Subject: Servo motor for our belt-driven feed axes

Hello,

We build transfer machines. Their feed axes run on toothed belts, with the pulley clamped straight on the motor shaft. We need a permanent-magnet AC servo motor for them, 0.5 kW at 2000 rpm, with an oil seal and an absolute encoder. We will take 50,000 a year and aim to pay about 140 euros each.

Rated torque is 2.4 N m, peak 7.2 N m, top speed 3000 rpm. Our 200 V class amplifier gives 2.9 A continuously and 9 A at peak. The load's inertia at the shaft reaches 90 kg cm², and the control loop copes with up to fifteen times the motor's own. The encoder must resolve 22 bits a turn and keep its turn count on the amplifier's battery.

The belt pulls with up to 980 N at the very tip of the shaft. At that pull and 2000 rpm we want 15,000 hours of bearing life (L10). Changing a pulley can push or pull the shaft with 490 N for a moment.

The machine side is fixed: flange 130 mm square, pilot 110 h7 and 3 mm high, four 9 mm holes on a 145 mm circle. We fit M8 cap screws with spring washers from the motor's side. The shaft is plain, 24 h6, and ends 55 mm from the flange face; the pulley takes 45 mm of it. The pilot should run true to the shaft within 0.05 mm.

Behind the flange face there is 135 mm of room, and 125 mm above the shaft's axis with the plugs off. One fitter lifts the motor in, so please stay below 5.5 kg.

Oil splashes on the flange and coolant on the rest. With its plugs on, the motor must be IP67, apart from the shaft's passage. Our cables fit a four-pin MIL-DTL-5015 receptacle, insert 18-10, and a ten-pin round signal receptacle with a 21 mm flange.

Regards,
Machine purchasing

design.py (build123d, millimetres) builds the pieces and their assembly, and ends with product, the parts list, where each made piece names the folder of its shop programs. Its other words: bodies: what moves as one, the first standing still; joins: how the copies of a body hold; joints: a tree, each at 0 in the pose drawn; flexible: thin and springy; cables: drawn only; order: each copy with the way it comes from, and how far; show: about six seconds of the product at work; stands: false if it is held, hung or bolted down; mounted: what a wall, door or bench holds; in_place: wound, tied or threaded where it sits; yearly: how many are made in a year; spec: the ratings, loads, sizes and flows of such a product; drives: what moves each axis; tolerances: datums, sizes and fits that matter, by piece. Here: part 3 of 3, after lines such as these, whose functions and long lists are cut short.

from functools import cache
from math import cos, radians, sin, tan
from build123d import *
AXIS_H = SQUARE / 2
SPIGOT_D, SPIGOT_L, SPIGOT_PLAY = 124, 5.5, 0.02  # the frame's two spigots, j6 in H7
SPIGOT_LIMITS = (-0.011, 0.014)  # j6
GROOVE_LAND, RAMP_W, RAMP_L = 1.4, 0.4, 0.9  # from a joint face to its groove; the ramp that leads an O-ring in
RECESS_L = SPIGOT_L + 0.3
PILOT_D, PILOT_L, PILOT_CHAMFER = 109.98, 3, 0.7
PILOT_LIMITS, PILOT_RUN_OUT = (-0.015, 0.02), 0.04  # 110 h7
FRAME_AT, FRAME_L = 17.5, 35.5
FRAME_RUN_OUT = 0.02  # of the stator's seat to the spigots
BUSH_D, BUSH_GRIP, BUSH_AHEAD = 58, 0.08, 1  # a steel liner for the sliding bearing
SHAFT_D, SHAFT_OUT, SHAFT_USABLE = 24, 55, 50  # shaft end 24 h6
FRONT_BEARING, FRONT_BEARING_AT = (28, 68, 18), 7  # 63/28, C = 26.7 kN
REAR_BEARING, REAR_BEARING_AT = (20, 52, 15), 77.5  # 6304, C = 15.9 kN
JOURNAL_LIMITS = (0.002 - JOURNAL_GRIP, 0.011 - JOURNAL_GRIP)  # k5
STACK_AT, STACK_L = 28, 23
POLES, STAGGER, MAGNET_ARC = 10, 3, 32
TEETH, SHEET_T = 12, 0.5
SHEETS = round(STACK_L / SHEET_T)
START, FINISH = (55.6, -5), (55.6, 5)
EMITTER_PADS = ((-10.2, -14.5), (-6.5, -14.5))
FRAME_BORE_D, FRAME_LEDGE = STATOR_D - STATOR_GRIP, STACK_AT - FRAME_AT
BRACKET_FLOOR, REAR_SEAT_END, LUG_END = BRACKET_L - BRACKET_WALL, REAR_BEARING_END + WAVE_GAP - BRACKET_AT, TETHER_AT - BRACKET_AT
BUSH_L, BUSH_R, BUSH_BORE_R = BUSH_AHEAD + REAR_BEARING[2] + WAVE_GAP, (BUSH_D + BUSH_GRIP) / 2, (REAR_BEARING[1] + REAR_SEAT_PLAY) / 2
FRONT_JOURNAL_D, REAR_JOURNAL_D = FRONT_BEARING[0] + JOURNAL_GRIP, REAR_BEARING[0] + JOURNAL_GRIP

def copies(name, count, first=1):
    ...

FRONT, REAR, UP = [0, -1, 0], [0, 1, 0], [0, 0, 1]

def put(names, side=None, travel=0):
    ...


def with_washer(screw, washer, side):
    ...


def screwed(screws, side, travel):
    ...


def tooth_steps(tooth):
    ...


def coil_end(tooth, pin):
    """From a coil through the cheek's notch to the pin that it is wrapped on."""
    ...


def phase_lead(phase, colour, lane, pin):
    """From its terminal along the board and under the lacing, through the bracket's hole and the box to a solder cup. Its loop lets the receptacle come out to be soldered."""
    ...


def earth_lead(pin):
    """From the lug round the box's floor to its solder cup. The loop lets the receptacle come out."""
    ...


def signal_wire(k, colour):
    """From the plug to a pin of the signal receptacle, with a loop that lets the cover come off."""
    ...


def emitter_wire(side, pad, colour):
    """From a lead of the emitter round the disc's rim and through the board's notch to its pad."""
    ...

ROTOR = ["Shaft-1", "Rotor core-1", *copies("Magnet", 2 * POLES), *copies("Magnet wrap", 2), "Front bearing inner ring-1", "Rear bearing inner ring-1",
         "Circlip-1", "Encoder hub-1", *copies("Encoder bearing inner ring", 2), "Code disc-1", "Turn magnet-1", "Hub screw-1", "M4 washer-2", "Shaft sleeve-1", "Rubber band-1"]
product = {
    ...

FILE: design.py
    "tolerances": {
        "Shaft": {"features": [{"at": [FRONT_JOURNAL_D / 2, 0, FRONT_BEARING_AT + FRONT_BEARING[2] / 2], "size": JOURNAL_LIMITS},
                               {"at": [REAR_JOURNAL_D / 2, 0, REAR_BEARING_AT + REAR_BEARING[2] / 2], "size": JOURNAL_LIMITS}]},
        "Front flange": {"features": [{"at": [PILOT_D / 2, 0, -PILOT_L / 2], "size": PILOT_LIMITS, "position": PILOT_RUN_OUT},
                                      {"at": [(SPIGOT_D + SPIGOT_PLAY) / 2, 0, FRAME_AT - RECESS_L / 2], "size": "JS7"}]},
        "Frame": {"features": [*[{"at": [SPIGOT_D / 2, 0, z], "size": SPIGOT_LIMITS} for z in (GROOVE_LAND - SPIGOT_L, -GROOVE_LAND / 2, FRAME_L + GROOVE_LAND / 2, FRAME_L + SPIGOT_L - GROOVE_LAND)],
                               {"at": [FRAME_BORE_D / 2, 0, FRAME_LEDGE + STACK_L / 2], "size": "H7", "position": FRAME_RUN_OUT}]},
        # The liner is held by its press fit alone, which has to outlast the bracket's growth when it is hot
        "Rear bracket": {"features": [{"at": [(SPIGOT_D + SPIGOT_PLAY) / 2, 0, RECESS_L / 2], "size": "JS7"}, {"at": [BUSH_D / 2, 0, REAR_SEAT_END - BUSH_L / 2], "size": "JS7"}]},
        "Bearing liner": {"features": [{"at": [BUSH_R, 0, BUSH_L / 2], "size": "js7"}]},
    },
    "bodies": {"housing": ["Frame-1"], "rotor": ROTOR},
    "joins": [
        # The sheets of a tooth leave the die as a stack, clinched by their dimples
        *[[f"Lamination-{n}", f"Lamination-{n + 1}", "crimp"] for n in range(1, TEETH * SHEETS) if n % SHEETS],
        *[[f"Lamination-{tooth * SHEETS}", f"Lamination-{(tooth % TEETH + 1) * SHEETS}", "weld"] for tooth in range(1, TEETH + 1)],
        ["Lamination-1", "Frame-1", "press"], ["Stator pin-1", "Frame-1", "press"],
        # A coil is wound round its two insulators and two liners, and set in varnish
        *[[f"Coil-{tooth + 1}", f"{name}-{2 * tooth + end}", "tie"] for tooth in range(TEETH) for name in ("Insulator", "Slot liner") for end in (1, 2)],
        *[[f"Terminal pin-{2 * tooth + end}", f"Insulator-{2 * tooth + 2}", "press"] for tooth in range(TEETH) for end in (1, 2)],
        *[[name, "Connection board-1", "solder"] for name in copies("Terminal pin", 2 * TEETH) + copies("Lead terminal", 3)],
        ["Lead lacing-1", "Connection board-1", "tie"],  # its knot is set by the stator's varnish
        ["Bearing liner-1", "Rear bracket-1", "press"],  # its bore gets the last cut once it is in, together with the bracket's recess
        ["Rotor core-1", "Shaft-1", "press"],  # shrunk on warm
        *[[name, "Rotor core-1", "glue"] for name in copies("Magnet", 2 * POLES)],
        *[[f"Magnet wrap-{k // POLES + 1}", f"Magnet-{k + 1}", "glue"] for k in range(2 * POLES)],
        ["Front bearing inner ring-1", "Shaft-1", "press"], ["Rear bearing inner ring-1", "Shaft-1", "press"],
        ["Oil seal-1", "Seal retainer-1", "press"], ["Nameplate-1", "Frame-1", "glue"],
        *[[name, "Encoder hub-1", "press"] for name in copies("Encoder bearing inner ring", 2)],
        *[[name, "Encoder base-1", "glue"] for name in copies("Encoder bearing outer ring", 2)],
        *[[name, "Encoder base-1", "press"] for name in copies("Board dowel", 2)],
        ["Code disc-1", "Encoder hub-1", "glue"], ["Turn magnet-1", "Code disc-1", "glue"], ["Emitter-1", "Encoder base-1", "glue"],
        ["Fixed slit-1", "Detector-1", "glue"],  # set from the board's two dowel holes under a microscope, to 0.01
        ["Detector-1", "Encoder board-1", "solder"], ["Encoder header-1", "Encoder board-1", "solder"], ["Encoder plug-1", "Encoder header-1", "press"],
        ["Dust cap-1", "Power receptacle-1", "press"], ["Lead bush-1", "Rear bracket-1", "snap"],
        ["Shaft sleeve-1", "Shaft-1", "clamp"], ["Rubber band-1", "Shaft sleeve-1", "tie"],
    ],
    "joints": [{"name": "shaft", "type": "hinge", "on": "housing", "moves": "rotor", "at": [0, 0, AXIS_H], "axis": FRONT}],
    "drives": [{"joint": "shaft", "by": ["Coil-1", "Magnet-1"], "rated": 2.4, "peak": 7.2, "speed": 18000, "brake": False}],
    # Supply, all from the amplifier in its cabinet, which also holds the fuses, the overload trip, the battery and the stop circuit:
    #   U, V, W   200 V class PWM, 2.9 A rated, 9 A peak: power receptacle (23 A), 0.75 mm2 leads, crimped terminals, connection board, pins, coils
    #   earth     power receptacle, 0.75 mm2 lead, lug and toothed washer on a bare spot face of the rear bracket; screws and bare joint faces bond the other castings to it
    #   5 V, 0.1 A: signal receptacle, harness, encoder board; its regulator gives 3.3 V to detector, controller and line driver
    #   3.6 V battery, 10 uA: the same harness, to the turn counter and its two magnetic sensors alone, on a 2.8 V rail of their own
    #   emitter   20 mA from a transistor on the board; the position goes back over the harness's RS-485 pair, which has a TVS array at the header
    "cables": [
        *[coil_end(tooth, pin) for tooth in range(TEETH) for pin in (START, FINISH)],
        phase_lead("U", "red", -1.8, 2), phase_lead("V", "white", 0, 3), phase_lead("W", "black", 1.8, 0), earth_lead(1),
        *[signal_wire(k, colour) for k, colour in enumerate(("red", "black", "blue", "yellow", "orange", "green"))],
        emitter_wire(-1, EMITTER_PADS[0], "black"), emitter_wire(1, EMITTER_PADS[1], "red"),
    ],
    "order": [
        *[tooth_steps(tooth) for tooth in range(TEETH)],
        {"group": "stator", "steps": [put("@tooth 1"), *[put(f"@tooth {tooth + 1}", REAR, 50) for tooth in range(1, TEETH)]]},
        {"group": "rotor", "steps": [
            put("Shaft-1"), put("Rotor core-1", REAR, 75), put(copies("Magnet", POLES), REAR, 25), put(copies("Magnet", POLES, POLES + 1), REAR, 15),
            {"put": ["Magnet wrap-1"], "in_place": "wound"}, {"put": ["Magnet wrap-2"], "in_place": "wound"},
            put(["Rear bearing inner ring-1", "Rear bearing outer ring-1"], REAR, 30)]},
        {"group": "retainer", "steps": [put("Seal retainer-1"), put("Oil seal-1", FRONT, 10)]},
        {"group": "front end", "steps": [
            put("Front flange-1"), put(["Front bearing inner ring-1", "Front bearing outer ring-1"], FRONT, 30), put("@rotor", REAR, 85),
            put("Circlip-1", FRONT, 65), put("Bearing shim-1", FRONT, 65), put("Retainer O-ring-1", FRONT, 65), put("@retainer", FRONT, 65), put(copies("Retainer screw", 4), FRONT, 15)]},
        {"group": "rear end", "steps": [put("Rear bracket-1"), put("Bearing liner-1", FRONT, 45), put("Wave washer-1", FRONT, 45)]},
        {"group": "connections", "steps": [put("Connection board-1"), put(copies("Lead terminal", 3), REAR, 5), {"put": ["Lead lacing-1"], "in_place": "tied"}]},
        {"group": "board", "steps": [put("Encoder board-1"), put("Detector-1", FRONT, 5), put("Encoder header-1", REAR, 5), put("Fixed slit-1", FRONT, 5)]},
        {"group": "cover", "steps": [put("Encoder cover-1"), put("Cover O-ring-1", FRONT, 5), put("Signal gasket-1", UP, 5), put("Signal receptacle-1", UP, 15), put(copies("Signal screw", 4), UP, 15)]},
        *[with_washer(f"Flange screw-{n}", f"M5 washer-{n}", FRONT) for n in range(1, 5)],
        *[with_washer(f"Bracket screw-{n}", f"M5 washer-{n + 4}", REAR) for n in range(1, 5)],
        *[with_washer(f"Box screw-{n}", f"M3 washer-{n}", UP) for n in range(1, 9)],
        *[with_washer(f"Board screw-{n}", f"M3 washer-{n + 8}", REAR) for n in range(1, 4)],
        *[with_washer(f"Encoder screw-{n}", f"M3 washer-{n + 11}", REAR) for n in (1, 2)],
        with_washer("Earth screw-1", "M4 washer-1", UP), with_washer("Hub screw-1", "M4 washer-2", REAR),
        *[with_washer(f"Cover screw-{n}", f"M4 washer-{n + 2}", REAR) for n in range(1, 5)],
        # Both bearings are pressed on to the hub by their inner rings
        {"group": "spindle", "steps": [
            put("Encoder hub-1"), put(["Encoder bearing inner ring-2", "Encoder bearing outer ring-2"], FRONT, 14), put("Encoder wave washer-1", FRONT, 10),
            put(["Encoder bearing inner ring-1", "Encoder bearing outer ring-1"], FRONT, 8)]},
        # The disc is centred on the hub as that turns in its bearings; the finished unit is calibrated against a reference encoder
        {"group": "encoder", "steps": [
            put("Encoder base-1"), put(copies("Board dowel", 2), REAR, 6), put("Emitter-1", REAR, 12), put("@spindle", REAR, 18),
            put("Code disc-1", REAR, 6), put("Turn magnet-1", REAR, 5), put("@board", REAR, 6), *screwed(copies("Board screw", 3), REAR, 12),
            put("Encoder tether-1", FRONT, 8), put(copies("Tether screw", 2), FRONT, 12)]},
        put("Frame-1"), put("Stator pin-1", UP, 8), put("@stator", REAR, 50), put("@connections", REAR, 6), put("Frame O-ring-1", FRONT, 8), put("Frame O-ring-2", REAR, 15),
        put("@front end", FRONT, 95), *screwed(copies("Flange screw", 4), FRONT, 35),
        put("@rear end", REAR, 50), *screwed(copies("Bracket screw", 4), REAR, 45),
        put("Lead bush-1", UP, 14), put("Toothed washer-1", UP, 6), put("Earth lug-1", UP, 5), *screwed(["Earth screw-1"], UP, 16), put("Box gasket-1", UP, 8), put("Connector box-1", UP, 12),
        *screwed(copies("Box screw", 4), UP, 15),
        put("Power gasket-1", UP, 5), put("Power receptacle-1", UP, 12), *screwed(copies("Box screw", 4, 5), UP, 30),
        # The rotor's pole angle is stored in the encoder once its three screws are tight
        put("@encoder", REAR, 10), *screwed(["Hub screw-1"], REAR, 22), *screwed(copies("Encoder screw", 2), REAR, 25),
        put("Encoder plug-1", [0, 0, -1], 4), put("@cover", REAR, 40), *screwed(copies("Cover screw", 4), REAR, 45),
        put("Nameplate-1", [-1, 0, 0], 5), put("Dust cap-1", UP, 15), put("Shaft sleeve-1", FRONT, 55), put("Rubber band-1", FRONT, 50),
    ],
    "show": [{"move": {"shaft": 90}, "seconds": 0.8}, {"move": {"shaft": 180}, "seconds": 0.8}, {"move": {"shaft": 1260}, "seconds": 2.5, "steady": True}, {"move": {"shaft": 0}, "seconds": 2}],
    "stands": False, "mounted": ["Front flange-1"],
    # IP67 holds with both plugs mated and leaves out the shaft's passage
    "spec": {"grams": 4800, "volts": 200, "watts": 500, "ip": 67, "mates": [["Front flange-1", "PCD 145"]],
             "loads": [{"on": "Shaft-1", "newtons": 980, "way": [0, 0, -1], "at": [0, -SHAFT_OUT, AXIS_H]}, {"on": "Shaft-1", "newtons": 490, "way": REAR, "at": [0, -SHAFT_OUT, AXIS_H]},
                       {"joint": "shaft", "newton_metres": 7.2}]},
}
